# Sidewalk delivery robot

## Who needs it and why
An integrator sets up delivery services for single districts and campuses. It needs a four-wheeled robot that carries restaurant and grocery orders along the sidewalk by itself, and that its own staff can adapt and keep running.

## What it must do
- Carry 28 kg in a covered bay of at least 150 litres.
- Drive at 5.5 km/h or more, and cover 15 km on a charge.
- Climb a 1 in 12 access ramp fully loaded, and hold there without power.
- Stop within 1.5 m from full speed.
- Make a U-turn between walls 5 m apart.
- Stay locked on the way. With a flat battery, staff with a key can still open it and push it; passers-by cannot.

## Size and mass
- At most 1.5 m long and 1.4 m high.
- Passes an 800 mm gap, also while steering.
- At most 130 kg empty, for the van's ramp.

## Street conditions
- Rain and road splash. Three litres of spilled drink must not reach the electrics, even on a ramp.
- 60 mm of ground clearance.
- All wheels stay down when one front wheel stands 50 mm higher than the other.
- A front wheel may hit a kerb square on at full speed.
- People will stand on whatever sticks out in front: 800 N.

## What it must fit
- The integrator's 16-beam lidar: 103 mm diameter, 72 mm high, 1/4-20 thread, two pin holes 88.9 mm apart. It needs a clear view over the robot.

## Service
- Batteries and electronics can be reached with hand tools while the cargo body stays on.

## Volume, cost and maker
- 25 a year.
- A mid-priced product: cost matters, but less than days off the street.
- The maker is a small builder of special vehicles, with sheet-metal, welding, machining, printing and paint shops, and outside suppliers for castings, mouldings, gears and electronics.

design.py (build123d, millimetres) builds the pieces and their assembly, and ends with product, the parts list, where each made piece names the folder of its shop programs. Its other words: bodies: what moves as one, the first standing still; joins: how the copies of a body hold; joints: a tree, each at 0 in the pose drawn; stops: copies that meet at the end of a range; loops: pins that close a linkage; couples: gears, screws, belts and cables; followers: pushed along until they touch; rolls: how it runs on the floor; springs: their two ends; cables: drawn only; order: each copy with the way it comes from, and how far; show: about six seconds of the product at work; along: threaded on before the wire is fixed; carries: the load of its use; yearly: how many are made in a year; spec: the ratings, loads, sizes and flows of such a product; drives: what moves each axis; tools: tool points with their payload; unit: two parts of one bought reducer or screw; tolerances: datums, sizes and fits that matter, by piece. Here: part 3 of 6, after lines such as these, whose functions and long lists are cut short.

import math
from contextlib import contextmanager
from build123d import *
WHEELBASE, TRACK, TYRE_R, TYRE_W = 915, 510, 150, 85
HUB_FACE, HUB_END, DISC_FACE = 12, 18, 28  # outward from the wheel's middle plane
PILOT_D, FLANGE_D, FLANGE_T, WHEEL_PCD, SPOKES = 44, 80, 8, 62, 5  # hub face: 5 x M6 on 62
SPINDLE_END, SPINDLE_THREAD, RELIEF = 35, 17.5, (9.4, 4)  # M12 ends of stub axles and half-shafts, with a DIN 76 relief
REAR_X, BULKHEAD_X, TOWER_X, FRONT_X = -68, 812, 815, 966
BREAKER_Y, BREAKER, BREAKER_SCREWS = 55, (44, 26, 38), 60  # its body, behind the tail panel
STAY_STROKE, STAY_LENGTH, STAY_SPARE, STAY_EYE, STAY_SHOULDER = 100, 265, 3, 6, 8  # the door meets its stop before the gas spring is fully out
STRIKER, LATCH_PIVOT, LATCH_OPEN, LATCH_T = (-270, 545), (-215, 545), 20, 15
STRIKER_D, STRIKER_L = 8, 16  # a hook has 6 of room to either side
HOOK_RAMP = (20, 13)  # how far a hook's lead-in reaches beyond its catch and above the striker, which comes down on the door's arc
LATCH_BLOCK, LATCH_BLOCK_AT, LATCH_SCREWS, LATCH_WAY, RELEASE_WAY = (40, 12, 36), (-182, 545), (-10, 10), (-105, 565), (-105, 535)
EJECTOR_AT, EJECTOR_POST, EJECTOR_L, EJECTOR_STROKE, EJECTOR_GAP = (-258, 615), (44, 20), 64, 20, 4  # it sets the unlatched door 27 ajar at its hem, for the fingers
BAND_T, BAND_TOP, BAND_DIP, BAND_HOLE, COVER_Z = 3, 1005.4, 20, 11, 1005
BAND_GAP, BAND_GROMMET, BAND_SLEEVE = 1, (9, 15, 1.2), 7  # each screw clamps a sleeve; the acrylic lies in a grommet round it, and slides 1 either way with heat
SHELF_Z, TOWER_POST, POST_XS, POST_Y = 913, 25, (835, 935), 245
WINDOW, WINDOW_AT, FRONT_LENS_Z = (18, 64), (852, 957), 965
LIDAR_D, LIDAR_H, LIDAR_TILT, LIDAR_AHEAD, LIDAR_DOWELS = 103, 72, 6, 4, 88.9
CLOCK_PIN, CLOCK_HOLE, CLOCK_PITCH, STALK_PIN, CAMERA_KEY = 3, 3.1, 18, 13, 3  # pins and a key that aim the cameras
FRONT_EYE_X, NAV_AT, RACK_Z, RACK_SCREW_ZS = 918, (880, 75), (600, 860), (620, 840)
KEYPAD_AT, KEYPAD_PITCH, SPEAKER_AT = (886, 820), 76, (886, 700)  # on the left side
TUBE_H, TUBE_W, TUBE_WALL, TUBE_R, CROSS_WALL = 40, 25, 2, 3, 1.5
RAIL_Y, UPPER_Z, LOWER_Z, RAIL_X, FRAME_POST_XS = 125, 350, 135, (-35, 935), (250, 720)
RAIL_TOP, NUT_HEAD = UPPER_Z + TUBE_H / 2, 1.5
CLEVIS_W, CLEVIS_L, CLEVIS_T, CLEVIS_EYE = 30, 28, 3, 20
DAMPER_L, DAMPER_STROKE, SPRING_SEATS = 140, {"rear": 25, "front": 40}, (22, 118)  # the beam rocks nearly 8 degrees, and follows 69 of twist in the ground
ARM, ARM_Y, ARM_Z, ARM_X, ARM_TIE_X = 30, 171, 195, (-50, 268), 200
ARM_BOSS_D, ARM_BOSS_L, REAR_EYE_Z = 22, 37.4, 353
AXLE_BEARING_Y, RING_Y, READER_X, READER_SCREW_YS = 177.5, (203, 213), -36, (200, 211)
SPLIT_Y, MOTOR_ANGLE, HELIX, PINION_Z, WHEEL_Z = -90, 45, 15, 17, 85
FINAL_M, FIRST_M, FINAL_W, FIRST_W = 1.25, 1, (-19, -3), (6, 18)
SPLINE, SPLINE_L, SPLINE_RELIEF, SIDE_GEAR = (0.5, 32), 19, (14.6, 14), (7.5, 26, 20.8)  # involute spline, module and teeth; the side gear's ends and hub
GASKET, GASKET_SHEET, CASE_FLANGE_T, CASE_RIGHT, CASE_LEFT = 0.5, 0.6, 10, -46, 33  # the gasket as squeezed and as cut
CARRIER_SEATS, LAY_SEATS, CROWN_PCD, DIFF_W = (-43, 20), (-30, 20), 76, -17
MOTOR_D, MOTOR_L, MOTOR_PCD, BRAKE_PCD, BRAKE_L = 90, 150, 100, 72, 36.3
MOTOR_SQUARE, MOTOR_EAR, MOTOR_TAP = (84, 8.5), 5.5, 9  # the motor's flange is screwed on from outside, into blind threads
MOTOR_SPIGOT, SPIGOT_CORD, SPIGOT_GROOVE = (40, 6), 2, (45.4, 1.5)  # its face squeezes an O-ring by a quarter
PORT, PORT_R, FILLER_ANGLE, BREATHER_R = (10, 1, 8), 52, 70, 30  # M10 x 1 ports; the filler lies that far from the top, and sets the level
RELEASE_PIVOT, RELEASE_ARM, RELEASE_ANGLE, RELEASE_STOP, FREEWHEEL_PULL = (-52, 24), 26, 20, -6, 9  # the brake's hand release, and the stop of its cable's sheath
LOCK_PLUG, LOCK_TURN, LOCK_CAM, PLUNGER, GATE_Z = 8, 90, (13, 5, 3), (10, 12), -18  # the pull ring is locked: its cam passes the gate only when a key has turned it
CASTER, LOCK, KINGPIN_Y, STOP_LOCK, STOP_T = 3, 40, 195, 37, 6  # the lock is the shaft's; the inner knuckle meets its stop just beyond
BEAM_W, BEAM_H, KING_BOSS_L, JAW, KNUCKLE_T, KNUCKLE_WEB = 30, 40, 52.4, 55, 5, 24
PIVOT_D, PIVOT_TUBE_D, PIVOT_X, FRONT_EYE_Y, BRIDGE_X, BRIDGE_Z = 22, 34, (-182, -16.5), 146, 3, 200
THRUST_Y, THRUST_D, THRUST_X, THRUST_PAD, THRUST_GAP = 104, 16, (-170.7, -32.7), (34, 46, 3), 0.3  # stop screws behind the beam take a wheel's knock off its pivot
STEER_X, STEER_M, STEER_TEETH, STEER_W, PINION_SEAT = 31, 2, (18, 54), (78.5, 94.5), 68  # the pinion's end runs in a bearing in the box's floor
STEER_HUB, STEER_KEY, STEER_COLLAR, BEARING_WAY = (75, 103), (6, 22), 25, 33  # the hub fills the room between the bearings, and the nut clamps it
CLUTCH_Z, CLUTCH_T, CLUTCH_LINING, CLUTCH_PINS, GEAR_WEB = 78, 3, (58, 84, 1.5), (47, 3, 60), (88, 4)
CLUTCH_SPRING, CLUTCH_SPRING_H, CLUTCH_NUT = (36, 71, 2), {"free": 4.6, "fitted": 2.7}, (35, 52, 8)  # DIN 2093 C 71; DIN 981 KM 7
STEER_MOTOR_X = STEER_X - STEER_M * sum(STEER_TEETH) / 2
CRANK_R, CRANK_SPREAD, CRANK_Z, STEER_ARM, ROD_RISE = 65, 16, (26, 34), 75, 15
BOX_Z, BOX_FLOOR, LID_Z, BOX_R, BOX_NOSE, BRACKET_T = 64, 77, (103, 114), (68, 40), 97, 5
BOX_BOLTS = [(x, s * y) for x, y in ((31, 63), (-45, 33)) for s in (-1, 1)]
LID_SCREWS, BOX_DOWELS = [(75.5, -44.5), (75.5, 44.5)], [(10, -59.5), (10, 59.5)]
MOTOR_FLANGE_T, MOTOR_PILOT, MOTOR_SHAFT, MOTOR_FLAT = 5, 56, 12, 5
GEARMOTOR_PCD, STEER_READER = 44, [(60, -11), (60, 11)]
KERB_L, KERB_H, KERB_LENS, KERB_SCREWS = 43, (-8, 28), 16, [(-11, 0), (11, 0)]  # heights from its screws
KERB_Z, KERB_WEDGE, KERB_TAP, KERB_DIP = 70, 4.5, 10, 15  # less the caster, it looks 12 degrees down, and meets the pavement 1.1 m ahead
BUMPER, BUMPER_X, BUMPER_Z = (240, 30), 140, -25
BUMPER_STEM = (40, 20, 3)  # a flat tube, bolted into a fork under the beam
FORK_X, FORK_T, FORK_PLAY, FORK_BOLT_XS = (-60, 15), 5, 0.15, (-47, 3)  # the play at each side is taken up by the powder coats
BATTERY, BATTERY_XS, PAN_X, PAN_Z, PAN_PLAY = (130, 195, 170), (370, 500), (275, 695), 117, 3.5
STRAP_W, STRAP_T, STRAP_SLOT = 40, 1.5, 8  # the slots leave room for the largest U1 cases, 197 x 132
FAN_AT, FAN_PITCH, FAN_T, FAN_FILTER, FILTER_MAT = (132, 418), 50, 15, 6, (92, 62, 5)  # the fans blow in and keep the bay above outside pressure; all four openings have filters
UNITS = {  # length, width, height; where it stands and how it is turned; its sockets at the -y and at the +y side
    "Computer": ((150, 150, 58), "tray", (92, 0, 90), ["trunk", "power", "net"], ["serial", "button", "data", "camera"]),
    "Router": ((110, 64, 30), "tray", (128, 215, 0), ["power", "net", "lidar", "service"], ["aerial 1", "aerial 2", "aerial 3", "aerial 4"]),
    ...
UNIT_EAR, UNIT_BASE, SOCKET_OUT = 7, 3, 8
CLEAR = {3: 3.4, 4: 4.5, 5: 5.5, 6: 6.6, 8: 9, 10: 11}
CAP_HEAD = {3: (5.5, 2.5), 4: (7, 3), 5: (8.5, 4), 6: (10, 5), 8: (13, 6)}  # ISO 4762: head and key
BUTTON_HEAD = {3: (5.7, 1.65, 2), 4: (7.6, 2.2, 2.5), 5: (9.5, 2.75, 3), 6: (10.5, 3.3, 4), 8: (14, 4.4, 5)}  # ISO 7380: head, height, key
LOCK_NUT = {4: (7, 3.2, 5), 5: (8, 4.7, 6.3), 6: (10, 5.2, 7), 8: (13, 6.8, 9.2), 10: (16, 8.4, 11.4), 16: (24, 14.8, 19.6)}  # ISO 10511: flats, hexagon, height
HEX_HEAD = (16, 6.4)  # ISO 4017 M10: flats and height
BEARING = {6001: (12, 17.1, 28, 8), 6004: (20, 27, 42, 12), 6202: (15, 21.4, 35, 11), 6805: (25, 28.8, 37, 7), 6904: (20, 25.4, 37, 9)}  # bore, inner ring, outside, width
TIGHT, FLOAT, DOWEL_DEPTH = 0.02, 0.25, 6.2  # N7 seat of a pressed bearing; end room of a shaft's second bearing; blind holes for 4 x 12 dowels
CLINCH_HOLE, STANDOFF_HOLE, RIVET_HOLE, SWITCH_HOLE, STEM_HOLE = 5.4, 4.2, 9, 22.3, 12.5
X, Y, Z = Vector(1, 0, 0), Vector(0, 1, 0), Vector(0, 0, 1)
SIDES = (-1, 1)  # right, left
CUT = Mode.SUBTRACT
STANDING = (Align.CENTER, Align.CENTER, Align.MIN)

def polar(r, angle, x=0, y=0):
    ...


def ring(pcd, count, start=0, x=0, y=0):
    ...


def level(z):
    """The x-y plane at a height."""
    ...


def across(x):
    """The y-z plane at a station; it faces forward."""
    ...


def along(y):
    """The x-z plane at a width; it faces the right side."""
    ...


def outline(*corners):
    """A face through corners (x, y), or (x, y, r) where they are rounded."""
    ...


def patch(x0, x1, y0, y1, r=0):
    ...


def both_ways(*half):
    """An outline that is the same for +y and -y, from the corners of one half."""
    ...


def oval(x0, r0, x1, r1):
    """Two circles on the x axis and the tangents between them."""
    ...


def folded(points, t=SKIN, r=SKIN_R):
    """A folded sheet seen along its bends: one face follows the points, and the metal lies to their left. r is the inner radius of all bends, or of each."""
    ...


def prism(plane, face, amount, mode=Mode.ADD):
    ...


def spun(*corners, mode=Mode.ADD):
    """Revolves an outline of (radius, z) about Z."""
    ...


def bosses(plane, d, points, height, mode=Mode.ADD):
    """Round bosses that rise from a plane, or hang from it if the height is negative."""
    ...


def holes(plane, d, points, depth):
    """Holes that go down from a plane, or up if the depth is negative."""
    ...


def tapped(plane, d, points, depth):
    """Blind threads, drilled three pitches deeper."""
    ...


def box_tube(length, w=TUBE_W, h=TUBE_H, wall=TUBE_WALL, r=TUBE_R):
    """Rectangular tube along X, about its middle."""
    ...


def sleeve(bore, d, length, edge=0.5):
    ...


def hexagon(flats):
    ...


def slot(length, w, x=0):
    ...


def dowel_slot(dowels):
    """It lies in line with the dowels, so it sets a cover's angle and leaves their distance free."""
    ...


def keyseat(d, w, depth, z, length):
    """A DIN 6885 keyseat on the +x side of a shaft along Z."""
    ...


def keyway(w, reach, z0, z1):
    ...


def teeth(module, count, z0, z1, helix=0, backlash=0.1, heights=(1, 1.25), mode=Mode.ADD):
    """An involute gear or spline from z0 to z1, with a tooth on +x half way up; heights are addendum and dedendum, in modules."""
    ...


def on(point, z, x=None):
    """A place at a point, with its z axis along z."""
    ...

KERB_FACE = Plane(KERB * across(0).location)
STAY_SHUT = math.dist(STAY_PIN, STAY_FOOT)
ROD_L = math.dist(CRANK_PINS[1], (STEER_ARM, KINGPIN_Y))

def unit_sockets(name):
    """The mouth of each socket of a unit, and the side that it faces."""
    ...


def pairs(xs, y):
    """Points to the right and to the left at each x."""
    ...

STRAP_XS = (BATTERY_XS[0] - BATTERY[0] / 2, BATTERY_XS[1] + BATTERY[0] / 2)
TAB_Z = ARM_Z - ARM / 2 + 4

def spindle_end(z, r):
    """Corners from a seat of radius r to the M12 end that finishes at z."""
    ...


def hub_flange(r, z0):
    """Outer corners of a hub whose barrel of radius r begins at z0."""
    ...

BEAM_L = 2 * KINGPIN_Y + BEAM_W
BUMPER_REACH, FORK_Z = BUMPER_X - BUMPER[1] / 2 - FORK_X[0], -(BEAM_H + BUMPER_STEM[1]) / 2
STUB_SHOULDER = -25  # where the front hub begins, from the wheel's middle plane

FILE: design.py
PIVOT_END = PIVOT_X[0] - 2.1  # the washer's shoulder leaves the beam 0.6 of end float
SHAFT_TOP = LID_Z[1] + 15 + SPINDLE_THREAD - 0.5
WEB_Z = CLUTCH_Z + CLUTCH_T + CLUTCH_LINING[2]
CLUTCH_PLATE_Z = WEB_Z + GEAR_WEB[1] + CLUTCH_LINING[2]


def make_beam():
    with BuildPart() as beam:
        box_tube(BEAM_L, BEAM_W, BEAM_H)
        holes(level(BEAM_H / 2), ARM_BOSS_D, [(s * KINGPIN_Y, 0) for s in SIDES], BEAM_H)
        holes(along(-BEAM_W / 2), PIVOT_D, [(0, 0)], BEAM_W)
    return beam.part


def make_thrust_pad():
    with BuildPart() as pad:
        prism(level(0), patch(*[s * size / 2 for size in THRUST_PAD[:2] for s in SIDES], 3), THRUST_PAD[2])
    return pad.part


def make_bumper():
    with BuildPart() as bumper:
        box_tube(*BUMPER, BUMPER[1])
    return bumper.part


def make_bumper_stem():
    w, middle = BUMPER_STEM[0], FORK_X[0] + BUMPER_REACH / 2
    with BuildPart() as tube:
        box_tube(BUMPER_REACH, *BUMPER_STEM)
        holes(along(-w / 2), CLEAR[8], [(x - middle, 0) for x in FORK_BOLT_XS], w)
    return tube.part


def make_fork_cheek():
    half = BUMPER_STEM[1] / 2
    with BuildPart() as cheek:
        prism(level(0), outline((FORK_X[0], half, 6), (FORK_X[0], -half, 6), (FORK_X[1], -half, 6), (FORK_X[1], half)), FORK_T)
        holes(level(FORK_T), CLEAR[8], [(x, 0) for x in FORK_BOLT_XS], FORK_T)
    return cheek.part

def make_lock_stop():
    """On the back of the beam, about the kingpin; the knuckle's web lies flat on its nose."""
    near, far = [tuple(Vector(x, KNUCKLE_WEB).rotate(Axis.Z, STOP_LOCK))[:2] for x in (-13, -22)]
    with BuildPart() as stop:
        prism(level(-STOP_T / 2), outline((-BEAM_W / 2, -25), (-BEAM_W / 2, near[1]), near, far, (far[0], -8, 5)), STOP_T)
    return stop.part


def make_kingpin_boss():
    with BuildPart() as boss:
        sleeve(14, ARM_BOSS_D - 0.2, KING_BOSS_L)
    return boss.part


def make_pivot_shaft():
    r, step = PIVOT_D / 2 - 0.025, BEAM_W / 2 - PIVOT_END
    with BuildPart() as shaft:
        spun((0, 0), (r - 2, 0), (r, 2), (r, step - 1), (r - 0.6, step), (8, step), (8, step + 22.6), (6.6, step + 24), (0, step + 24))
    return shaft.part


def make_steering_bracket():
    y, low, t = 80, BEAM_H / 2, BRACKET_T
    with BuildPart() as bracket:
        prism(across(-55), folded([(y, low), (y, BOX_Z), (-y, BOX_Z), (-y, low)], t, t), 105)
        prism(along(y), outline((-15, low), (15, low), (50, low + 22), (50, BOX_Z), (-55, BOX_Z), (-55, low + 22)), 2 * y, Mode.INTERSECT)
        holes(level(BOX_Z), STEER_COLLAR + 2, [(STEER_X, 0)], t)
        holes(level(BOX_Z), 5, BOX_BOLTS, t)
    return bracket.part


def box_outline():
    return oval(STEER_MOTOR_X, BOX_R[1], STEER_X, BOX_R[0]) & patch(-100, BOX_NOSE, -100, 100)


def make_steering_box():
    top, (_, _, d, w) = level(LID_Z[0]), BEARING[6904]
    with BuildPart() as box:
        prism(top, box_outline(), BOX_Z - LID_Z[0])
        prism(top, oval(STEER_MOTOR_X, 24, STEER_X, 58), BOX_FLOOR - LID_Z[0], CUT)
        holes(top, d - TIGHT, [(STEER_X, 0)], LID_Z[0] - BOX_Z - 2)
        holes(top, BEARING_WAY, [(STEER_X, 0)], LID_Z[0] - BOX_Z)
        holes(top, d - TIGHT, [(STEER_MOTOR_X, 0)], LID_Z[0] - PINION_SEAT)
        holes(level(PINION_SEAT), BEARING_WAY, [(STEER_MOTOR_X, 0)], 1)
        holes(top, CLEAR[5], BOX_BOLTS, LID_Z[0] - BOX_Z)
        tapped(top, 5, LID_SCREWS, 15)
        holes(top, 4, BOX_DOWELS, DOWEL_DEPTH)
        tapped(KERB_FACE.offset(1 - KERB_WEDGE), 4, KERB_SCREWS, KERB_TAP)
    return box.part


def make_kerb_wedge():
    face = lambda z: (BOX_NOSE + KERB_WEDGE + (z - KERB_Z) * math.tan(math.radians(KERB_DIP)), z)
    top = KERB_Z + KERB_H[1] - 2
    with BuildPart() as wedge:
        prism(along(18), outline((BOX_NOSE, BOX_Z), face(BOX_Z), face(top), (BOX_NOSE, top)), 36)
        holes(KERB_FACE, CLEAR[4], KERB_SCREWS, 2 * KERB_WEDGE)
    return wedge.part


def make_steering_lid():
    (z0, z1), (_, _, d, w) = LID_Z, BEARING[6904]
    with BuildPart() as lid:
        prism(level(z0), box_outline(), z1 - z0)
        holes(level(z0), d - TIGHT, [(STEER_X, 0)], -w - FLOAT)
        holes(level(z1), BEARING_WAY, [(STEER_X, 0)], z1 - z0)
        holes(level(z1), MOTOR_PILOT, [(STEER_MOTOR_X, 0)], z1 - z0)
        holes(level(z1), CLEAR[5], BOX_BOLTS + LID_SCREWS, z1 - z0)
        holes(level(z1), 4, STEER_READER, z1 - z0)
        holes(level(z0), 4, BOX_DOWELS[:1], -DOWEL_DEPTH)
        prism(level(z0), dowel_slot(BOX_DOWELS), DOWEL_DEPTH, CUT)
    return lid.part


def make_motor_flange():
    pilot, r, t = MOTOR_PILOT / 2 - 0.03, BOX_R[1], MOTOR_FLANGE_T
    with BuildPart() as flange:
        spun((16.05, 0), (26.5, 0), (26.5, -3), (pilot - 0.4, -3), (pilot, -2.6), (pilot, 0), (r, 0), (r, t - 0.5), (r - 0.5, t), (16.55, t), (16.05, t - 0.5))
        holes(level(t), CLEAR[5], ring(GEARMOTOR_PCD, 4, 45) + [(x - STEER_MOTOR_X, y) for x, y in BOX_BOLTS[2:]], t)
    return flange.part


def make_steering_shaft():
    r, collar = BEARING[6904][0] / 2, STEER_COLLAR / 2 - 0.1
    with BuildPart() as shaft:
        spun((0, CRANK_Z[0]), (collar - 1.5, CRANK_Z[0]), (collar, CRANK_Z[0] + 1.5), (collar, BOX_Z + 2), (r, BOX_Z + 2), *spindle_end(SHAFT_TOP, r))
        keyseat(2 * r, STEER_KEY[0], 3.5, sum(STEER_HUB) / 2, STEER_KEY[1])
    return shaft.part


def make_crank():
    x, y = polar(CRANK_R, CRANK_SPREAD)
    with BuildPart() as crank:
        prism(level(0), both_ways((BEAM_W / 2 + 0.5 - STEER_X, 20, 12), (x + 12, y + 12, 10)), CRANK_Z[1] - CRANK_Z[0])
        holes(level(0), STEER_COLLAR, [(0, 0)], CRANK_Z[0] - CRANK_Z[1])
        holes(level(0), 8, [(x, y), (x, -y)], CRANK_Z[0] - CRANK_Z[1])
    return crank.part


def make_clutch_hub():
    """Flange, the step that gear and linings turn on, and the nut's thread. Its ends touch only the bearings' inner rings."""
    (z0, z1), bore, barrel, face, ledge = STEER_HUB, BEARING[6904][0] / 2 + 0.01, CLUTCH_NUT[0] / 2, CLUTCH_Z + CLUTCH_T, CLUTCH_PLATE_Z - 0.5
    step, flange = [d / 2 for d in CLUTCH_LINING[:2]]
    with BuildPart() as hub:
        spun((bore, z0 + 0.5), (bore + 0.5, z0), (13.5, z0), (13.5, CLUTCH_Z), (flange, CLUTCH_Z), (flange, face), (step - 0.04, face), (step - 0.04, ledge - 0.3), (step - 0.34, ledge),
             (barrel, ledge), (barrel, z1 - 2), (barrel - 1, z1 - 1), (13.5, z1 - 1), (13.5, z1), (bore + 0.5, z1), (bore, z1 - 0.5))
        keyway(STEER_KEY[0], 12.8, z0, z1)
        holes(level(ledge), 4, ring(*CLUTCH_PINS), ledge - CLUTCH_Z)
    return hub.part


def make_clutch_plate():
    """Three dowels in the hub turn it, so no torque reaches spring or nut."""
    with BuildPart() as plate:
        bosses(level(0), CLUTCH_LINING[1], [(0, 0)], CLUTCH_T)
        holes(level(0), CLUTCH_NUT[0] + 0.5, [(0, 0)], -CLUTCH_T)
        holes(level(0), 4.2, ring(*CLUTCH_PINS), -CLUTCH_T)
    return plate.part


def make_steering_gear():
    """A toothed rim on a web, which lies between the clutch's linings."""
    (z0, z1), (recess, web) = STEER_W, GEAR_WEB
    with BuildPart() as gear:
        teeth(STEER_M, STEER_TEETH[1], z0, z1, backlash=0.15)
        holes(level(z1), recess, [(0, 0)], z1 - WEB_Z - web)
        holes(level(z0), recess, [(0, 0)], z0 - WEB_Z)
        holes(level(z1), CLUTCH_LINING[0], [(0, 0)], z1 - z0)
    return gear.part


PINION_TOP, SET_SCREW_Z, PINION_RELIEF = LID_Z[1] - 3.5, LID_Z[0] + 2, (13, 85)


def pinion_bore():
    """Corners of a D that fits the gear motor's shaft and its flat."""
    r, flat = MOTOR_SHAFT / 2 + 0.015, MOTOR_FLAT + 0.02
    start = math.degrees(math.acos(flat / r))
    return [polar(r, start + (360 - 2 * start) * k / 48) for k in range(49)]


def pinion_journal():
    """Corners from the pinion's end to its teeth; the journal slides in its bearing."""
    r = BEARING[6904][0] / 2 - 0.005
    return [(r - 1, PINION_SEAT), (r, PINION_SEAT + 1), (r, STEER_W[0])]


def make_steering_pinion():
    with BuildPart() as pinion:
        teeth(STEER_M, STEER_TEETH[0], *STEER_W, backlash=0.15)
        bosses(level(STEER_W[1]), 26, [(0, 0)], PINION_TOP - STEER_W[1])
        spun((0, PINION_SEAT), *pinion_journal(), (0, STEER_W[0]))
        holes(level(PINION_SEAT), PINION_RELIEF[0], [(0, 0)], PINION_SEAT - PINION_RELIEF[1])
        with BuildSketch(level(STEER_W[0])):
            with BuildLine():
                ThreePointArc(*pinion_bore()[::24])
                Line(*pinion_bore()[::48])
            make_face()
        extrude(amount=PINION_TOP - STEER_W[0], dir=Z, mode=CUT)
        holes(across(13), 5, [(0, SET_SCREW_Z)], 13)
    return pinion.part


def make_left_knuckle():
    t, z, web = KNUCKLE_T, JAW / 2 + KNUCKLE_T, KNUCKLE_WEB + KNUCKLE_T
    with BuildPart() as knuckle:
        prism(across(-20), folded([(-14, -z), (web, -z), (web, z), (-14, z)], t, 1.5 * t), 40)
        prism(level(-z), patch(-20, 20, -14, web + 20, 12), 2 * z, Mode.INTERSECT)
        prism(level(z), outline((0, -14), (STEER_ARM + 11, -11, 10), (STEER_ARM + 11, 11, 10), (0, 13)), -t)  # steering arm
        holes(level(z), 12, [(0, 0)], 2 * z)  # both jaws bear on the kingpin's shoulder
        holes(level(z), 8.3, [(STEER_ARM, 0)], t)
        holes(along(KNUCKLE_WEB), 20, [(0, 0)], t)
    return knuckle.part


def make_right_knuckle():
    return mirror(make_left_knuckle(), Plane.XZ)


def make_stub_axle():
    z0, r = KINGPIN_Y + KNUCKLE_WEB - TRACK / 2, BEARING[6202][0] / 2
    with BuildPart() as stub:
        spun((0, z0), (8.4, z0), (9.9, z0 + 1.5), (9.9, STUB_SHOULDER), (r, STUB_SHOULDER), *spindle_end(SPINDLE_END, r))
    return stub.part


def make_front_hub():
    d, w, z0 = BEARING[6202][2] - TIGHT, BEARING[6202][3], STUB_SHOULDER
    with BuildPart() as hub:
        spun((d / 2, z0 + 0.5), (d / 2 + 0.5, z0), *hub_flange(23, z0), (d / 2 + 0.5, HUB_END), (d / 2, HUB_END - 0.5), (d / 2, HUB_END - w), (15, HUB_END - w), (15, z0 + w), (d / 2, z0 + w))
        holes(level(HUB_FACE), 6, ring(WHEEL_PCD, SPOKES), FLANGE_T)
    return hub.part


def make_hub_spacer():
    with BuildPart() as part:
        sleeve(15.2, 20, HUB_END - STUB_SHOULDER - 2 * BEARING[6202][3], 0.3)
    return part.part


TIE_L, TIE_THREAD = round(ROD_L) - 46, 22


def make_tie_rod():
    end = [(5, TIE_L / 2 - TIE_THREAD - 0.5), (4.5, TIE_L / 2 - TIE_THREAD), (4, TIE_L / 2 - TIE_THREAD), (4, TIE_L / 2 - 0.8), (3.2, TIE_L / 2), (0, TIE_L / 2)]
    with BuildPart() as rod:
        revolve(Plane.XZ * both_ways(*end), Axis.Z)
    return rod.part


# ======================================================================== Bought parts

def make_cap_screw(d, length):
    head, key = CAP_HEAD[d]
    with BuildPart() as screw:
        spun((0, -length), (d / 2, -length), (d / 2, 0), (head / 2, 0), (head / 2, d), (0, d))
        prism(level(d), hexagon(key), -0.55 * d, CUT)
    return screw.part


def make_button_screw(d, length):
    head, high, key = BUTTON_HEAD[d]
    with BuildPart() as screw:
        spun((0, -length), (d / 2, -length), (d / 2, 0), (head / 2, 0), (head / 2, 0.3 * high), (0.33 * head, high), (0, high))
        prism(level(high), hexagon(key), -0.6 * high, CUT)
    return screw.part


def make_tie_screw():
    """ISO 7380-2 M4 x 10."""
    with BuildPart() as screw:
        add(make_button_screw(4, 10))
        bosses(level(0), 9.2, [(0, 0)], 0.8)
    return screw.part


def make_thrust_screw():
    with BuildPart() as screw:
        prism(level(0), hexagon(HEX_HEAD[0]), HEX_HEAD[1])
        bosses(level(0), 10, [(0, 0)], -25)
    return screw.part


def make_tapping_screw():
    with BuildPart() as screw:
        spun((0, -13), (0.35, -13), (1.75, -10.2), (1.75, 0), (3.3, 0), (3.3, 1.7), (2.25, 2.9), (0, 2.9))
        prism(level(2.9), patch(-1.7, 1.7, -0.4, 0.4) + patch(-0.4, 0.4, -1.7, 1.7), -1.5, CUT)
    return screw.part


def make_set_screw():
    with BuildPart() as screw:
        spun((0, -8), (1.9, -8), (2.5, -7.4), (2.5, 0), (0, 0))
        prism(level(0), hexagon(2.5), -2.3, CUT)
    return screw.part


def make_shoulder_screw(d, length, thread, reach, head, high, key):
    with BuildPart() as screw:
        spun((0, -reach), (thread / 2, -reach), (thread / 2, 0), (d / 2 - 0.01, 0), (d / 2 - 0.01, length), (head / 2, length), (head / 2, length + high), (0, length + high))
        prism(level(length + high), hexagon(key), -0.6 * high, CUT)
    return screw.part


def make_lidar_screw():
    with BuildPart() as screw:
        spun((0, -15.9), (3.175, -15.9), (3.175, 0), (4.75, 0), (4.75, 6.35), (0, 6.35))
        prism(level(6.35), hexagon(4.76), -3.5, CUT)
    return screw.part


def make_lock_nut(d):
    flats, body, high = LOCK_NUT[d]
    with BuildPart() as nut:
        prism(level(0), hexagon(flats), body)
        spun((0, body), (0.47 * flats, body), (0.4 * flats, high), (0, high))
        holes(level(high), d, [(0, 0)], high)
    return nut.part


def make_flange_nut():
    """DIN 6926 M12."""
    with BuildPart() as nut:
        spun((0, 0), (13, 0), (13, 1.8), (9, 3.5), (8.4, 12), (7.4, 16.1), (0, 16.1))
        prism(level(0), hexagon(18), 12)
        holes(level(16.1), 12, [(0, 0)], 16.1)
    return nut.part


def make_thin_nut(d, flats, high):
    with BuildPart() as nut:
        prism(level(0), hexagon(flats), high)
        holes(level(high), d, [(0, 0)], high)
    return nut.part


def make_slotted_nut():
    bore, d, high = CLUTCH_NUT
    with BuildPart() as nut:
        spun((bore / 2, 0), (d / 2 - 4, 0), (d / 2, 2.3), (d / 2, high), (bore / 2, high))
        with PolarLocations(d / 2, 4):
            Box(4, 5, high, align=STANDING, mode=CUT)
    return nut.part


def make_disc_spring():
    """As the nut flattens it."""
    (bore, d, t), high = CLUTCH_SPRING, CLUTCH_SPRING_H["fitted"]
    with BuildPart() as spring:
        spun((bore / 2, high - t), (d / 2, 0), (d / 2, t), (bore / 2, high))
    return spring.part


def make_ring(bore, d, high):
    """Washers, spacers and liners."""
    with BuildPart() as part:
        spun((bore / 2, 0), (d / 2, 0), (d / 2, high), (bore / 2, high))
    return part.part


def make_pin(d, length):
    with BuildPart() as pin:
        spun((0, 0), (d / 2 - 0.3, 0), (d / 2, 0.6), (d / 2, length - 0.6), (d / 2 - 0.3, length), (0, length))
    return pin.part


def make_stud(length):
    with BuildPart() as stud:
        spun((0, 0), (2, 0), (2, length - 0.5), (1.55, length), (0, length))
    return stud.part


def make_key(w, length):
    with BuildPart() as key:
        prism(level(0), slot(length, w), w)
    return key.part


def make_clinch_nut():
    with BuildPart() as nut:
        spun((2, -0.9), (CLINCH_HOLE / 2, -0.9), (CLINCH_HOLE / 2, 0), (3.95, 0), (3.95, 2), (2, 2))
    return nut.part


def make_insert():
    with BuildPart() as insert:
        spun((3, -10), (3.5, -10), (3.5, 0), (3, 0))
    return insert.part


def make_rivet_nut():
    with BuildPart() as nut:
        spun((3, -14), (4.45, -14), (4.45, 0), (6.5, 0), (6.5, NUT_HEAD), (3.6, NUT_HEAD), (3.6, -7.5), (3, -7.5))
    return nut.part


def make_slot_nut():
    with BuildPart() as nut:
        prism(across(-6), outline((-2.9, 1.5), (-2.9, 0), (-5.3, 0), (-5.3, -2.8), (-4, -4), (4, -4), (5.3, -2.8), (5.3, 0), (2.9, 0), (2.9, 1.5)), 12)
        holes(level(1.5), 5, [(0, 0)], 6)
    return nut.part


def make_pillar():
    high = COVER_Z - 2 - SHELF_Z
    with BuildPart() as pillar:
        prism(level(0), hexagon(10), high)
        bosses(level(0), 5, [(0, 0)], -12)
        holes(level(high), 5, [(0, 0)], 12)
    return pillar.part


def make_tube_plug(w, h):
    with BuildPart() as plug:
        prism(level(0), patch(-w / 2, w / 2, -h / 2, h / 2, TUBE_R), 3)
        prism(level(0), patch(TUBE_WALL - w / 2, w / 2 - TUBE_WALL, TUBE_WALL - h / 2, h / 2 - TUBE_WALL, TUBE_R - TUBE_WALL), -11)
    return plug.part


def make_bush(bore, d, length, flange, t):
    with BuildPart() as bush:
        spun((bore / 2 + 0.025, t - length), (d / 2 - 0.45, t - length), (d / 2, t - length + 0.8), (d / 2, 0), (flange / 2, 0), (flange / 2, t), (bore / 2 + 0.025, t))
    return bush.part


def make_inner_ring(number):
    bore, d, _, w = BEARING[number]
    return make_ring(bore, d, w)


def make_outer_ring(number):
    _, inner, d, w = BEARING[number]
    land = (d + inner) / 4 + (d - inner) / 4 * 0.53
    with BuildPart() as part:
        spun((inner / 2 + 0.05, 0.3), (land, 0.3), (land, 0), (d / 2, 0), (d / 2, w), (land, w), (land, w - 0.3), (inner / 2 + 0.05, w - 0.3))
    return part.part


def make_circlip():
    with BuildPart() as clip:
        spun((18.6, 0), (22.25, 0), (22.25, 1.75), (18.6, 1.75))
        prism(level(0), patch(0, 25, -5, 5), 1.75, CUT)
    return clip.part


def make_shaft_seal():
    with BuildPart() as seal:
        spun((14, 0), (21, 0), (21, 7), (19.5, 7), (19.5, 1.5), (15.5, 1.5), (15, 6), (13.3, 6), (12.5, 5), (14, 2))
    return seal.part


def make_o_ring(bore, cord):
    with BuildPart() as part:
        Torus((bore + cord) / 2, cord / 2)
    return part.part


def make_port_plug():
    """DIN 906."""
    with BuildPart() as plug:
        bosses(level(0), PORT[0], [(0, 0)], -PORT[2])
        prism(level(0), hexagon(5), -4, CUT)
    return plug.part


def make_breather():
    d, _, length = PORT
    with BuildPart() as breather:
        spun((0, -length), (d / 2, -length), (d / 2, 6), (6.5, 6), (6.5, 12, 2), (0, 12))
        prism(level(0), hexagon(14), 4)
        holes(level(6), 3, [(0, 0)], length + 6)
        holes(across(d), 1.5, [(0, 5)], 2 * d)  # vents under the cap
    return breather.part


def make_grommet(hole, bore, t):
    r = hole / 2
    with BuildPart() as grommet:
        spun((bore / 2, -t - 2), (r, -t - 2), (r + 1.5, -t - 0.6), (r + 1.5, -t), (r, -t), (r, 0), (r + 2.5, 0), (r + 2.5, 2), (bore / 2, 2))
    return grommet.part


def make_cable_seal(hole, bore, t):
    """A split grommet whose soft core closes round each lead; drawn without the leads' holes"""
    with BuildPart() as seal:
        add(make_grommet(hole, bore, t))
        bosses(level(0), bore, [(0, 0)], -t)
    return seal.part


def make_band_grommet():
    """Drawn unsqueezed."""
    (bore, d, t), r = BAND_GROMMET, BAND_HOLE / 2
    with BuildPart() as grommet:
        spun((bore / 2, t), (d / 2, t), (d / 2, 0), (r, 0), (r, -BAND_T), (d / 2, -BAND_T), (d / 2, -BAND_T - t), (bore / 2, -BAND_T - t))
    return grommet.part


def make_band_sleeve():
    """Its flange lies on z = 0."""
    r, flange, length = BAND_SLEEVE / 2, BAND_GROMMET[1] / 2, BAND_T + 2 * BAND_GAP
    with BuildPart() as part:
        spun((2.15, -length), (r, -length), (r, 0), (flange, 0), (flange, 1), (2.15, 1))
    return part.part


def make_valve():
    """Its flange lies on z = 0, and its cap points along x."""
    with BuildPart() as valve:
        spun((0, -14), (4, -14), (4, -3), (5.5, -3), (5.5, 0), (4, 0), (4, 9), (0, 9))
        bosses(across(0), 6, [(0, -10)], 14)
        bosses(across(14), 9, [(0, -10)], 10)
    return valve.part


def damper_eye(z):
    bosses(along(CLEVIS_W / 2 - CLEVIS_T - 0.2), 20, [(0, z)], CLEVIS_W - 2 * CLEVIS_T - 0.4)
    holes(along(-CLEVIS_W), 8.05, [(0, z)], 2 * CLEVIS_W)


PISTON = (55, 63)  # at mid stroke


def make_damper_tube(end):
    seat, room = SPRING_SEATS[0], (PISTON[0] - DAMPER_STROKE[end] / 2, PISTON[1] + DAMPER_STROKE[end] / 2)
    with BuildPart() as tube:
        spun((0, 6), (7, 6), (7, seat - 4), (22, seat - 4), (22, seat), (15.5, seat), (15.5, seat + 6), (13, seat + 6), (13, 88), (4.03, 88), (4.03, room[1]), (10, room[1]), (10, room[0]), (0, room[0]))
        damper_eye(0)
    return tube.part


def make_damper_rod():
    with BuildPart() as rod:
        spun((0, PISTON[0]), (9.97, PISTON[0]), (9.97, PISTON[1]), (4, PISTON[1]), (4, SPRING_SEATS[1] + 8), (0, SPRING_SEATS[1] + 8))
    return rod.part


def make_damper_head():
    seat = SPRING_SEATS[1]
    with BuildPart() as head:
        spun((4, seat - 6), (15.5, seat - 6), (15.5, seat), (22, seat), (22, seat + 4), (7, seat + 4), (7, DAMPER_L - 6), (0, DAMPER_L - 6), (0, seat + 8), (4, seat + 8))
        damper_eye(DAMPER_L)
    return head.part


def make_motor_stator():
    """Permanent-magnet motor, the face of its square flange on z = 0."""
    r, end, half, spigot, reach = MOTOR_D / 2, MOTOR_L, MOTOR_SQUARE[0] / 2, MOTOR_SPIGOT[0] / 2 - 0.02, MOTOR_SPIGOT[1]
    with BuildPart() as stator:
        prism(level(0), patch(-half, half, -half, half, 7), MOTOR_SQUARE[1])
        holes(level(0), CLEAR[5], ring(MOTOR_PCD, 4, 45), -MOTOR_SQUARE[1])
        holes(level(0), MOTOR_SPIGOT[0], [(0, 0)], -MOTOR_SQUARE[1])
        spun((6.05, -reach), (spigot - 0.5, -reach), (spigot, 1 - reach), (spigot, 0), (r, 0), (r, 14), (r - 1, 14), (r - 1, end - 26), (r, end - 26), (r, end), (5.55, end), (5.55, end - 12), (r - 5, end - 12),
             (r - 5, end - 42), (31, end - 42), (31, 26), (r - 5, 26), (r - 5, 14), (6.05, 14))
        holes(level(end), 4, ring(BRAKE_PCD, 3, 90), 10)
        bosses(across(r - 2), 10, [(s * 12, end - 13) for s in SIDES], 10)  # brush terminals
    return stator.part


def make_motor_armature():
    """With the first pinion cut on its shaft."""
    z0, z1, end = FIRST_W[0] - 1 - CASE_LEFT, FIRST_W[1] + 1 - CASE_LEFT, MOTOR_L
    with BuildPart() as armature:
        spun((0, z1), (6, z1), (6, 14.2), (9, 14.2), (9, 18), (26, 18), (30, 28), (30, end - 44), (26, end - 36), (16, end - 36), (16, end - 16), (9, end - 16), (9, end - 12.2), (5.5, end - 12.2), (5.5, end + 22), (0, end + 22))
        teeth(FIRST_M, PINION_Z, z0, z1, HELIX)
        keyseat(11, 4, 2.5, end + 10, 16)
    return armature.part


def make_brake_body():
    (y, z), end = RELEASE_PIVOT, RELEASE_PIVOT[0] - RELEASE_ARM
    with BuildPart() as body:
        spun((12.5, 11.2), (43.5, 11.2), (43.5, BRAKE_L - 0.9), (42.6, BRAKE_L), (12.5, BRAKE_L))
        bosses(level(0), 8, ring(BRAKE_PCD, 3, 90), 12)
        holes(level(BRAKE_L), 4.3, ring(BRAKE_PCD, 3, 90), BRAKE_L)
        bosses(across(42), 9, [(0, 20)], 7)  # lead outlet
        fork = outline((-42, z + 7), (y - 7, z + 7, 4), (y - 7, z - 8), (end - 7, RELEASE_STOP + 4), (end - 7, RELEASE_STOP), (end + 14, RELEASE_STOP), (y + 3, z - 8), (-42, z - 8))
        prism(across(-5), fork, 10)  # carries the release lever and the cable's sheath
        prism(across(-2.2), patch(end - 8, -44, RELEASE_STOP + 4, z + 8), 4.4, CUT)
        bosses(across(-5), 5, [RELEASE_PIVOT], 10)
        holes(level(RELEASE_STOP), 5.2, [(0, end)], -4)
    return body.part


def make_brake_lever():
    """About its pivot; the freewheel cable pulls its end toward the motor."""
    with BuildPart() as lever:
        prism(across(-2), oval(-RELEASE_ARM, 4, 0, 6), 4)
        holes(across(2), 5.1, [(0, 0)], 4)
    return lever.part


def make_brake_ring():
    """Closes the air gap and the disc, and presses on the motor's end; drawn unstretched."""
    with BuildPart() as part:
        spun((43.7, -0.3), (45.7, -0.3), (45.7, 15), (43.3, 15), (43.3, 11.5), (43.7, 11))
    return part.part


def make_brake_plug():
    with BuildPart() as plug:
        spun((0, 2), (15, 2), (15, 0), (13, 0), (13, -5), (12, -6), (10, -6), (10, 0), (0, 0))
    return plug.part


def make_brake_plate():
    with BuildPart() as plate:
        spun((12.5, 6), (43, 6), (43, 11), (12.5, 11))
        holes(level(11), 8.4, ring(BRAKE_PCD, 3, 90), 5)
    return plate.part


def make_brake_disc():
    with BuildPart() as disc:
        spun((5.5, 0), (31, 0), (31, 6), (12, 6), (12, 18), (5.5, 18))
        keyway(4, 7.3, 0, 18)
    return disc.part


def make_diff_carrier():
    """Bowl, flange, journals, cross pin and two bevel planets."""
    (z0, z1), w, r, bore = CARRIER_SEATS, BEARING[6805][3], BEARING[6805][0] / 2, SIDE_GEAR[2] / 2 + 0.05
    with BuildPart() as carrier:
        spun((bore, z0), (r, z0), (r, z0 + w), (14.4, z0 + w), (14.4, z0 + w + 1), (24, z0 + w + 1), (30, z0 + w + 7), (30, FINAL_W[1]), (44, FINAL_W[1]), (44, 4), (14.4, 4), (14.4, z1), (r, z1), (r, z1 + w), (bore, z1 + w),
             (bore, DIFF_W + 15), (24, DIFF_W + 15), (24, DIFF_W - 15), (bore, DIFF_W - 15))
        holes(level(4), 5, ring(CROWN_PCD, 6), 7)
        revolve(level(DIFF_W) * outline((-25, 0), (25, 0), (25, 4), (21, 4), (21, 11), (19, 13), (10.5, 7), (10.5, 4), (-10.5, 4), (-10.5, 7), (-19, 13), (-21, 11), (-21, 4), (-25, 4)), Axis((0, 0, DIFF_W), X))
    return carrier.part


def make_side_gear():
    """From the middle of the differential outward. Its splined hub runs in the carrier, and bears the half-shaft's inner end."""
    (z0, z1, hub), (module, count) = SIDE_GEAR, SPLINE
    with BuildPart() as gear:
        spun((0, z0), (10.8, z0), (18.6, 13), (18.6, 14.9), (hub / 2, 14.9), (hub / 2, z1), (0, z1))
        teeth(module, count, z0, z1, backlash=-0.03, heights=(1.2, 1), mode=CUT)
    return gear.part


def make_wheel_reader():
    with BuildPart() as reader:
        prism(level(0), patch(-8.5, 8.5, -10.5, 10.5, 2), TYRE_R - 8 - TAB_Z)
        holes(level(0), 4, pairs([0], (READER_SCREW_YS[1] - READER_SCREW_YS[0]) / 2), 8)
        bosses(across(-8), 8, [(0, -24)], -6)
    return reader.part


def make_steering_ring():
    z0, z1 = LID_Z[0] + BEARING[6904][3], SHAFT_TOP - SPINDLE_THREAD + 0.5
    with BuildPart() as part:
        spun((10.01, z0), (12.5, z0), (12.5, LID_Z[1] + 2), (20.5, LID_Z[1] + 2), (20.5, z1), (10.01, z1))
    return part.part


def make_steering_reader():
    with BuildPart() as reader:
        prism(level(0), patch(-8.2, 8, -16, 16, 2), 14)
        holes(level(14), CLEAR[4], pairs([0], STEER_READER[1][1]), 14)
        bosses(along(16), 8, [(0, 7)], -6)
    return reader.part


def make_gearmotor_body():
    with BuildPart() as body:
        spun((6.1, 4), (16, 4), (16, 0), (28, 0), (28, -61.5), (26, -61.5), (26, -152), (24.5, -153.5), (8.3, -153.5), (8.3, -155.5), (0, -155.5), (0, -10), (6.1, -10))
        holes(level(0), 5, ring(GEARMOTOR_PCD, 4, 45), 10)
        bosses(level(-153), 5, pairs([0], 17), -6.5)  # terminals
    return body.part


def make_gearmotor_shaft():
    r = MOTOR_SHAFT / 2
    with BuildPart() as shaft:
        spun((0, -10), (r, -10), (r, 31.6), (r - 0.4, 32), (0, 32))
        prism(level(7), patch(MOTOR_FLAT, r + 1, -r, r), 25, CUT)
    return shaft.part


def make_rod_end():
    with BuildPart() as body:
        bosses(along(4.5), 22, [(0, 0)], 9)
        bosses(level(-36), 12.5, [(0, 0)], 26.5)
        prism(level(-36), hexagon(14), 5)
        holes(level(-36), 8, [(0, 0)], -16)
        Sphere(7.97, mode=CUT)
    return body.part


def make_rod_ball():
    with BuildPart() as ball:
        Sphere(7.94)
        Box(16, 12, 16, mode=Mode.INTERSECT)
        holes(along(-8), 8, [(0, 0)], 16)
    return ball.part


def stay_eye(z, way):
    bosses(along(STAY_EYE / 2), 12, [(0, z)], STAY_EYE)
    prism(along(STAY_EYE / 2), patch(-4.8, 4.8, z, z + way * 13), STAY_EYE)
    bosses(level(z + way * 13), 10.8, [(0, 0)], way * 3)
    holes(along(-STAY_EYE), 6.1, [(0, z)], 2 * STAY_EYE)


def make_stay_tube():
    with BuildPart() as tube:
        spun((0, 16), (7.5, 16, 2), (7.5, 146, 1.5), (3.03, 146), (3.03, 136), (6, 136), (6, 130 - STAY_STROKE), (0, 130 - STAY_STROKE))
        stay_eye(0, 1)
    return tube.part


def make_stay_rod():
    """As it stands with the door shut."""
    piston = 130 - STAY_LENGTH + STAY_SHUT
    with BuildPart() as rod:
        spun((0, piston), (5.97, piston), (5.97, piston + 6), (3, piston + 6), (3, STAY_SHUT - 16), (0, STAY_SHUT - 16))
        stay_eye(STAY_SHUT, -1)
    return rod.part


LATCH_HOLES, HOOK_Z = [(LATCH_BLOCK_AT[0] + a - LATCH_PIVOT[0], 0) for a in LATCH_SCREWS], (6, 9)


def make_latch_case():
    """About the hook's pivot. Its slotted holes set how hard the door presses its seal."""
    with BuildPart() as case:
        prism(level(0), patch(-40, 52, -17, 30, 3), LATCH_T)
        prism(level(HOOK_Z[0] - 0.2), patch(-41, 16, -14, 31), HOOK_Z[1] - HOOK_Z[0] + 0.4, CUT)
        bosses(level(0), 8, [(0, 0)], LATCH_T)
        for x, _ in LATCH_HOLES:
            prism(level(0), slot(CLEAR[5] + 4, CLEAR[5], x), LATCH_T, CUT)
        bosses(across(52), 7, [(z - LATCH_PIVOT[1], LATCH_T / 2) for _, z in (LATCH_WAY, RELEASE_WAY)], 5)  # outlets of the lead and of the release cable
    return case.part

def make_latch_hook():
    """The striker lifts it by its ramp, and it drops in behind."""
    catch, throat = STRIKER[0] - LATCH_PIVOT[0] - STRIKER_D / 2 - 0.05, STRIKER_D / 2 + 3
    nose, ramp_top = catch - HOOK_RAMP[0], HOOK_RAMP[1]
    with BuildPart() as hook:
        prism(level(HOOK_Z[0]), outline((12, -12, 11), (12, 16, 11), (nose, 16, 3), (nose, ramp_top), (catch - 2, -8), (catch, -8), (catch, throat, 2), (catch + 17, throat, 5), (-10, -12, 8)), HOOK_Z[1] - HOOK_Z[0])
        holes(level(LATCH_T), 8.1, [(0, 0)], LATCH_T)
    return hook.part


def make_ejector_body():
    """Its nose lies on z = 0."""
    with BuildPart() as body:
        spun((3.05, 0), (5.4, 0), (6, -0.6), (6, -EJECTOR_L), (0, -EJECTOR_L), (0, -EJECTOR_STROKE - 15), (4.5, -EJECTOR_STROKE - 15), (4.5, -6), (3.05, -6))
        prism(level(-EJECTOR_L), hexagon(6), 4, CUT)
    return body.part


def make_ejector_pin():
    """As the shut door holds it in."""
    collar = -EJECTOR_STROKE - 6
    with BuildPart() as pin:
        spun((0, collar - 8), (4.45, collar - 8), (4.45, collar), (3, collar), (3, 1.5), (5, 1.5), (5, EJECTOR_GAP, 1), (0, EJECTOR_GAP))
    return pin.part


def make_battery():
    w, length, h = BATTERY
    with BuildPart() as battery:
        prism(level(0), patch(-w / 2 + 1, w / 2 - 1, 1 - length / 2, length / 2 - 1, 6), h - 22)
        prism(level(h - 22), patch(-w / 2, w / 2, -length / 2, length / 2, 6), 22)
        bosses(level(h), 16, pairs([0], length / 2 - 22), 12)  # M6 terminals under their boots
        prism(across(-9), patch(-56, 56, h - 12, h + 34, 10), 18)  # carry handle
        prism(across(-9), patch(-46, 46, h, h + 26, 4), 18, CUT)
    return battery.part


def make_battery_strap():
    """Round both batteries and under the pan, with its buckle on top."""
    (x0, x1), z0, z1, t = STRAP_XS, PAN_Z - 2, PAN_Z + BATTERY[2], STRAP_T
    with BuildPart() as strap:
        prism(along(STRAP_W / 2), patch(x0 - t, x1 + t, z0 - t, z1 + t, t) - patch(x0, x1, z0, z1), STRAP_W)
        prism(level(z1), Pos((x0 + x1) / 2, 0) * patch(-28, 28, -STRAP_W / 2 - 5, STRAP_W / 2 + 5, 4), 12)
    return strap.part


def make_unit(name):
    """A boxed electrical unit on a base with two screw ears, with a keyed plug in each socket."""
    length, w, h = UNITS[name][0]
    with BuildPart() as unit:
        prism(level(0), patch(-length / 2, length / 2, -w / 2, w / 2, 4), h)
        prism(level(0), patch(-length / 2 - 2 * UNIT_EAR, length / 2 + 2 * UNIT_EAR, -12, 12, 4), UNIT_BASE)
        holes(level(UNIT_BASE), CLEAR[4], ring(length + 2 * UNIT_EAR, 2), UNIT_BASE)
        for at, way in unit_sockets(name).values():
            prism(Plane(at, x_dir=X, z_dir=way), patch(-6, 6, -5, 5), -SOCKET_OUT - 1)
        if name in FINNED:
            with Locations(*[(0, 8 * k, h) for k in range(-int(w / 16) + 1, int(w / 16))]):
                Box(length, 4, 8, mode=CUT)
    return unit.part


FINNED = ("Computer", "Main converter", "Logic converter", "Traction controller", "Steering driver")


def make_fan():
    with BuildPart() as fan:
        prism(level(0), patch(-30, 30, -30, 30, 4), FAN_T)
        holes(level(0), 57, [(0, 0)], -FAN_T)
        bosses(level(0), 29, [(0, 0)], 13)
        with PolarLocations(21.5, 7):
            with Locations(Location((0, 0, 7), (35, 0, 0))):
                Box(15.5, 14, 1)
        holes(level(0), 4.3, ring(FAN_PITCH * math.sqrt(2), 4, 45), -FAN_T)
    return fan.part


def make_fan_guard():
    """A frame that holds a filter mat behind a grid."""
    with BuildPart() as guard:
        prism(level(0), patch(-30, 30, -30, 30, 4), FAN_FILTER)
        with BuildSketch(level(FAN_FILTER)):
            with GridLocations(9, 9, 6, 6):
                Rectangle(7.5, 7.5)
            Circle(27, mode=Mode.INTERSECT)
        extrude(amount=-1.5, mode=CUT)
        holes(level(0), CLEAR[4], ring(FAN_PITCH * math.sqrt(2), 4, 45), -FAN_FILTER)
    return guard.part


SWITCH_DEPTH = 36


def make_panel_unit(head, high, recess=0):
    """A switch or socket for a 22 mm hole, with its threaded barrel."""
    with BuildPart() as unit:
        spun((0, -SWITCH_DEPTH), (9, -SWITCH_DEPTH), (9, -14), (11, -14), (11, 0), (head / 2, 0), (head / 2, high - 1.5), (head / 2 - 1.5, high), (0, high))
        if recess:
            holes(level(high), recess, [(0, 0)], 2)
    return unit.part


def make_stop_head():
    with BuildPart() as head:
        spun((0, 11), (9, 11), (9, 18), (20, 20), (20, 30, 5), (0, 33))
    return head.part


def make_freewheel_control():
    """From the front: the plunger's guide, the room of its collar, the gate, and the room of the lock's cam."""
    (length, w, t), (a, b) = LOCK_CAM, [size / 2 + 0.1 for size in PLUNGER]
    with BuildPart() as control:
        add(make_panel_unit(26, 4))
        prism(level(4), patch(-a, a, -b, b, 4), GATE_Z, CUT)
        holes(level(GATE_Z), 15, [(0, 0)], -FREEWHEEL_PULL - 3)
        prism(level(GATE_Z), slot(length + 0.4, w + 0.4), -t, CUT)
        holes(level(GATE_Z - t), 15, [(0, 0)], t + 1)
        holes(level(GATE_Z), 5.2, [(0, 0)], SWITCH_DEPTH)
    return control.part


def make_freewheel_ring():
    """Pushed in, as for driving. The ring stands beside the keyhole."""
    a, b = [size / 2 for size in PLUNGER]
    with BuildPart() as pull:
        bosses(level(GATE_Z), 14.8, [(0, 0)], 3)
        prism(level(4), patch(-a, a, -b, b, 4), GATE_Z - 4)
        bosses(level(4), 23, [(0, 0)], 5)
        with Locations(along(0).location * Pos(8, 23) * Rot(0, 90, 0)):
            Torus(15, 2.5)
        holes(level(9), LOCK_PLUG + 0.1, [(0, 0)], 21)
        holes(level(0), LOCK_CAM[1], [(0, 0)], -GATE_Z)
    return pull.part


def make_freewheel_lock():
    """The lock's plug, with its cam across the gate. The key comes out only so, with the brake on."""
    (length, w, t), cam = LOCK_CAM, GATE_Z - LOCK_CAM[2] - 0.2
    with BuildPart() as plug:
        bosses(level(9), LOCK_PLUG, [(0, 0)], -21)
        bosses(level(0), w - 0.1, [(0, 0)], cam)
        prism(level(cam), Rot(0, 0, LOCK_TURN) * slot(length, w), -t)
        prism(level(9), patch(-0.8, 0.8, -2.8, 2.8), -18, CUT)
    return plug.part


def make_breaker():
    """Its rocker lies under a boot, in a flange on z = 0; the two studs are at its back."""
    w, h, depth = BREAKER
    with BuildPart() as breaker:
        prism(level(0), patch(-w / 2, w / 2, -h / 2, h / 2, 2), -depth)
        prism(level(0), patch(-BREAKER_SCREWS / 2 - 7, BREAKER_SCREWS / 2 + 7, -h / 2 - 6, h / 2 + 6, 4), UNIT_BASE)
        prism(across(-17), outline((-11, 0), (11, 0), (11, 11, 2), (0, 7), (-11, 7, 2)), 34)
        holes(level(UNIT_BASE), CLEAR[4], ring(BREAKER_SCREWS, 2), UNIT_BASE)
        bosses(level(-depth), 12, ring(w / 2, 2), -SOCKET_OUT)
    return breaker.part


def stem():
    """An M12 bulkhead stem."""
    bosses(level(0), 12, [(0, 0)], -STEM_L)


STEM_L = 14


def make_aerial(d, high):
    with BuildPart() as aerial:
        spun((0, 0), (d / 2 + 0.5, 0), (d / 2 - 0.5, high, 4), (0, high))
        stem()
    return aerial.part


def make_lamp():
    with BuildPart() as lamp:
        spun((0, 0), (10, 0), (10, 2), (7, 5, 3), (0, 5))
        stem()
    return lamp.part


def make_stalk_camera(high):
    """Looks toward +x."""
    with BuildPart() as camera:
        spun((0, 0), (17, 0), (17, 8), (8, 14), (8, high - 40), (0, high - 40))
        prism(across(-20), patch(-20, 20, high - 42, high, 6), 40)
        bosses(across(20), 26, [(0, high - 21)], 9)
        holes(across(29), 19, [(0, high - 21)], 3)
        bosses(across(-20), 8, [(0, high - 14)], -5)
        bosses(level(0), CLOCK_PIN, [(0, STALK_PIN)], -2)
        stem()
    return camera.part


def camera_foot():
    """An M4 thread between two locating pins."""
    holes(level(0), 4, [(0, 0)], -8)
    bosses(level(0), CLOCK_PIN, ring(CLOCK_PITCH, 2), -2.5)


def make_front_camera():
    z, tip = FRONT_LENS_Z - SHELF_Z, FRONT_X + BAND_T + 12 - FRONT_EYE_X
    with BuildPart() as camera:
        prism(level(0), patch(-20, 20, -20, 20, 4), z + 17)
        bosses(across(20), 26, [(0, z)], tip - 20)
        holes(across(tip), 19, [(0, z)], 3)
        bosses(across(-20), 8, [(0, z)], -5)
        camera_foot()
    return camera.part


def make_depth_camera():
    """Upright; looks toward +y."""
    with BuildPart() as camera:
        prism(level(0), patch(-13, 13, -12.5, 12.5, 3), 80)
        holes(along(12.5), 8, [(0, z) for z in (22, 44, 66)], -1)
        bosses(along(-12.5), 8, [(0, 40)], 5)
        camera_foot()
    return camera.part


def make_rear_camera():
    with BuildPart() as camera:
        spun((0, -24), (16, -24), (16, 38), (12, 38), (12, 36), (0, 36))
        prism(level(-24), patch(15, 18, -CAMERA_KEY / 2, CAMERA_KEY / 2), 58)
    return camera.part


def make_sonar():
    """With an M8 plug in its back."""
    with BuildPart() as sonar:
        spun((0, -22), (5, -22), (5, -14), (8.5, -14), (9, -12), (9, 0), (11, 0), (11, 1), (10, 2), (7.5, 2), (7.5, 1.5), (0, 1.5))
    return sonar.part


def make_kerb_sensor():
    with BuildPart() as sensor:
        prism(across(0), patch(-20, 20, *KERB_H, 4), KERB_L)
        holes(across(KERB_L), 16, [(0, KERB_LENS)], 1.5)
        holes(across(KERB_L), CLEAR[4], KERB_SCREWS, KERB_L)
        holes(across(KERB_L), 7.5, KERB_SCREWS, 5)
        bosses(level(KERB_H[1]), 9, [(KERB_L / 2, 0)], 7)
    return sensor.part


def make_keypad():
    with BuildPart() as keypad:
        prism(level(0), patch(-32, 32, -46, 46, 6), 9)
        with BuildSketch(level(9)):
            with GridLocations(17, 17, 3, 4):
                Rectangle(12, 12)
        extrude(amount=1.5)
        bosses(level(0), 18, [(0, 0)], -10)
        holes(level(0), 4, ring(KEYPAD_PITCH, 2, 90), -7.5)
    return keypad.part


def make_speaker():
    with BuildPart() as speaker:
        spun((0, 5), (8, 5), (21.5, 1), (21.5, 0), (25, 0), (25, 3), (19, 9), (13, 9), (13, 17), (0, 17))
    return speaker.part


LIDAR_BANDS = (19, 54)  # the window lies between them


def make_lidar_base():
    r = LIDAR_D / 2
    with BuildPart() as base:
        spun((0, 0), (r - 1, 0), (r, 1), (r, LIDAR_BANDS[0]), (6, LIDAR_BANDS[0]), (6, LIDAR_BANDS[1]), (r, LIDAR_BANDS[1]), (r, LIDAR_H), (0, LIDAR_H))
        prism(level(2), patch(-r - 12, 2 - r, -7, 7, 3), 14)  # cable outlet
        holes(level(0), 6.35, [(0, 0)], -9)
        holes(level(0), 4, ring(LIDAR_DOWELS, 2, 90), -5.5)
    return base.part


def make_lidar_window():
    with BuildPart() as window:
        spun((LIDAR_D / 2 - 3, LIDAR_BANDS[0]), (LIDAR_D / 2 - 0.5, LIDAR_BANDS[0]), (LIDAR_D / 2 - 0.5, LIDAR_BANDS[1]), (LIDAR_D / 2 - 3, LIDAR_BANDS[1]))
    return window.part


def make_lidar_rotor():
    z0, z1 = LIDAR_BANDS[0] + 0.1, LIDAR_BANDS[1] - 0.1
    with BuildPart() as rotor:
        spun((6.05, z0), (45, z0), (45, z0 + 4), (14, z0 + 4), (14, z1), (6.05, z1))
        prism(level(z0), patch(10, 36, -26, 26, 3), z1 - z0 - 3)  # laser and receiver optics
        holes(across(36), 20, [(s * 12, (z0 + z1) / 2) for s in SIDES], 4)
    return rotor.part


# ======================================================================== Places, joins and order of assembly

PLACES, BODIES, JOINS, STEPS, JOINTS, LOOPS, STOPS, SPRINGS = {}, {"frame": []}, [], [[]], [], [], [], []
HERE, HAND = Location(), {-1: "right", 1: "left"}


def at(place, points=((0, 0),), face=1):
    """Places at points of a plane; face = -1 turns them over."""
    origin = place.location if isinstance(place, Plane) else place
    return [origin * Pos(*p) * Rot(90 - 90 * face, 0, 0) for p in points]


def up(place):
    return Plane(place).z_dir


def add_copies(name, places, body="frame"):
    known = PLACES.setdefault(name, [])
    names = [f"{name}-{len(known) + k + 1}" for k in range(len(places))]
    known += places
    BODIES.setdefault(body, []).extend(names)
    return names


def put(names, *moves, **how):
    """A step of the order; the moves lead from the place outward."""
    way = {"from": moves[0].normalized(), "travel": moves[0].length} if len(moves) == 1 else {"path": moves} if moves else {}
    STEPS[-1].append({"put": names, **way, **how})


def join(names, kind, *others):
    JOINS.extend([name, other, kind] for name in names for other in others)


def fit(name, places, *moves, body="frame", held=None, **how):
    """Adds copies and puts them in. A number for a move is along the copy's own z; held is a join and its partners."""
    many = isinstance(places, list)
    places = places if many else [places]
    names = add_copies(name, places, body)
    put(names, *[m if isinstance(m, Vector) else up(places[0]) * m for m in moves], **how)
    if held:
        join(names, *held)
    return names if many else names[0]


def fit_unit(parts, *moves, **how):
    """The parts of one bought unit, each as (name, place, body), go in together."""
    names = [add_copies(name, [place], body)[0] for name, place, body in parts]
    put(names, *moves, **how)
    return names


@contextmanager
def bench(name, *moves, **how):
    """What is fitted inside is built aside, and then goes in as one."""
    STEPS.append([])
    yield
    steps = STEPS.pop()
    STEPS[-1].append({"group": name, "steps": steps})
    put(["@" + name], *moves, **how)


def screw(head, d, length, places, body="frame"):
    # But for the band's, every screw without a lock nut, shoulder screws, set screw and clutch nut too, is set with thread lock, which is no join here
    return fit(f"{head} screw M{d}x{length}", places, length + 5, body=body)


def nut(d, places, body="frame"):
    return fit(f"Lock nut M{d}", places, 2 * d + 8, body=body)


def clinch(sheet, places):
    fit("Clinch nut M4", places, 6, held=("press", sheet))


def grommet(name, sheet, places):
    fit(name, places, 12, held=("snap", sheet))


def bearing(number, place, move, inner, outer):
    return fit_unit([(f"Bearing {number} inner", place, inner), (f"Bearing {number} outer", place, outer)], move)


def shaft_nut(place, body):
    fit("Flange nut", place, 32, body=body)


def hinge(name, parent, place, axis=None, **more):
    JOINTS.append({"name": name, "type": "hinge", "on": parent, "moves": name, "at": place.position, "axis": axis or up(place), **more})


def strut(name, parent, foot, top, stroke):
    """A tube that swings on its foot, and a rod that slides in it and is pinned to the top."""
    pin = Plane(foot).y_dir
    hinge(name, parent, foot, pin)
    JOINTS.append({"name": name + " rod", "type": "slide", "on": name, "moves": name + " rod", "at": foot.position, "axis": up(foot), "range": stroke})
    LOOPS.append({"between": [name + " rod", top[0]], "at": top[1], "axis": pin})


def between(a, b, pin):
    """A place at a, with z toward b and y along a pin."""
    way = (b - a).normalized()
    return on(a, way, pin.cross(way))


def swing(pivot, eye, anchor, lengths):
    """The angles through which an eye turns about a pivot until it is at each of the lengths from an anchor."""
    a, b = math.dist(pivot, eye), math.dist(pivot, anchor)
    angle = lambda c: math.degrees(math.acos((a * a + b * b - c * c) / (2 * a * b)))
    return [angle(c) - angle(math.dist(eye, anchor)) for c in lengths]


def eye(clevis):
    return (clevis * Pos(0, 0, CLEVIS_EYE)).position


REAR_EYE_X = RAIL_X[0] + CLEVIS_EYE + math.sqrt(DAMPER_L ** 2 - (REAR_EYE_Z - ARM_Z - ARM / 2 - CLEVIS_EYE) ** 2)
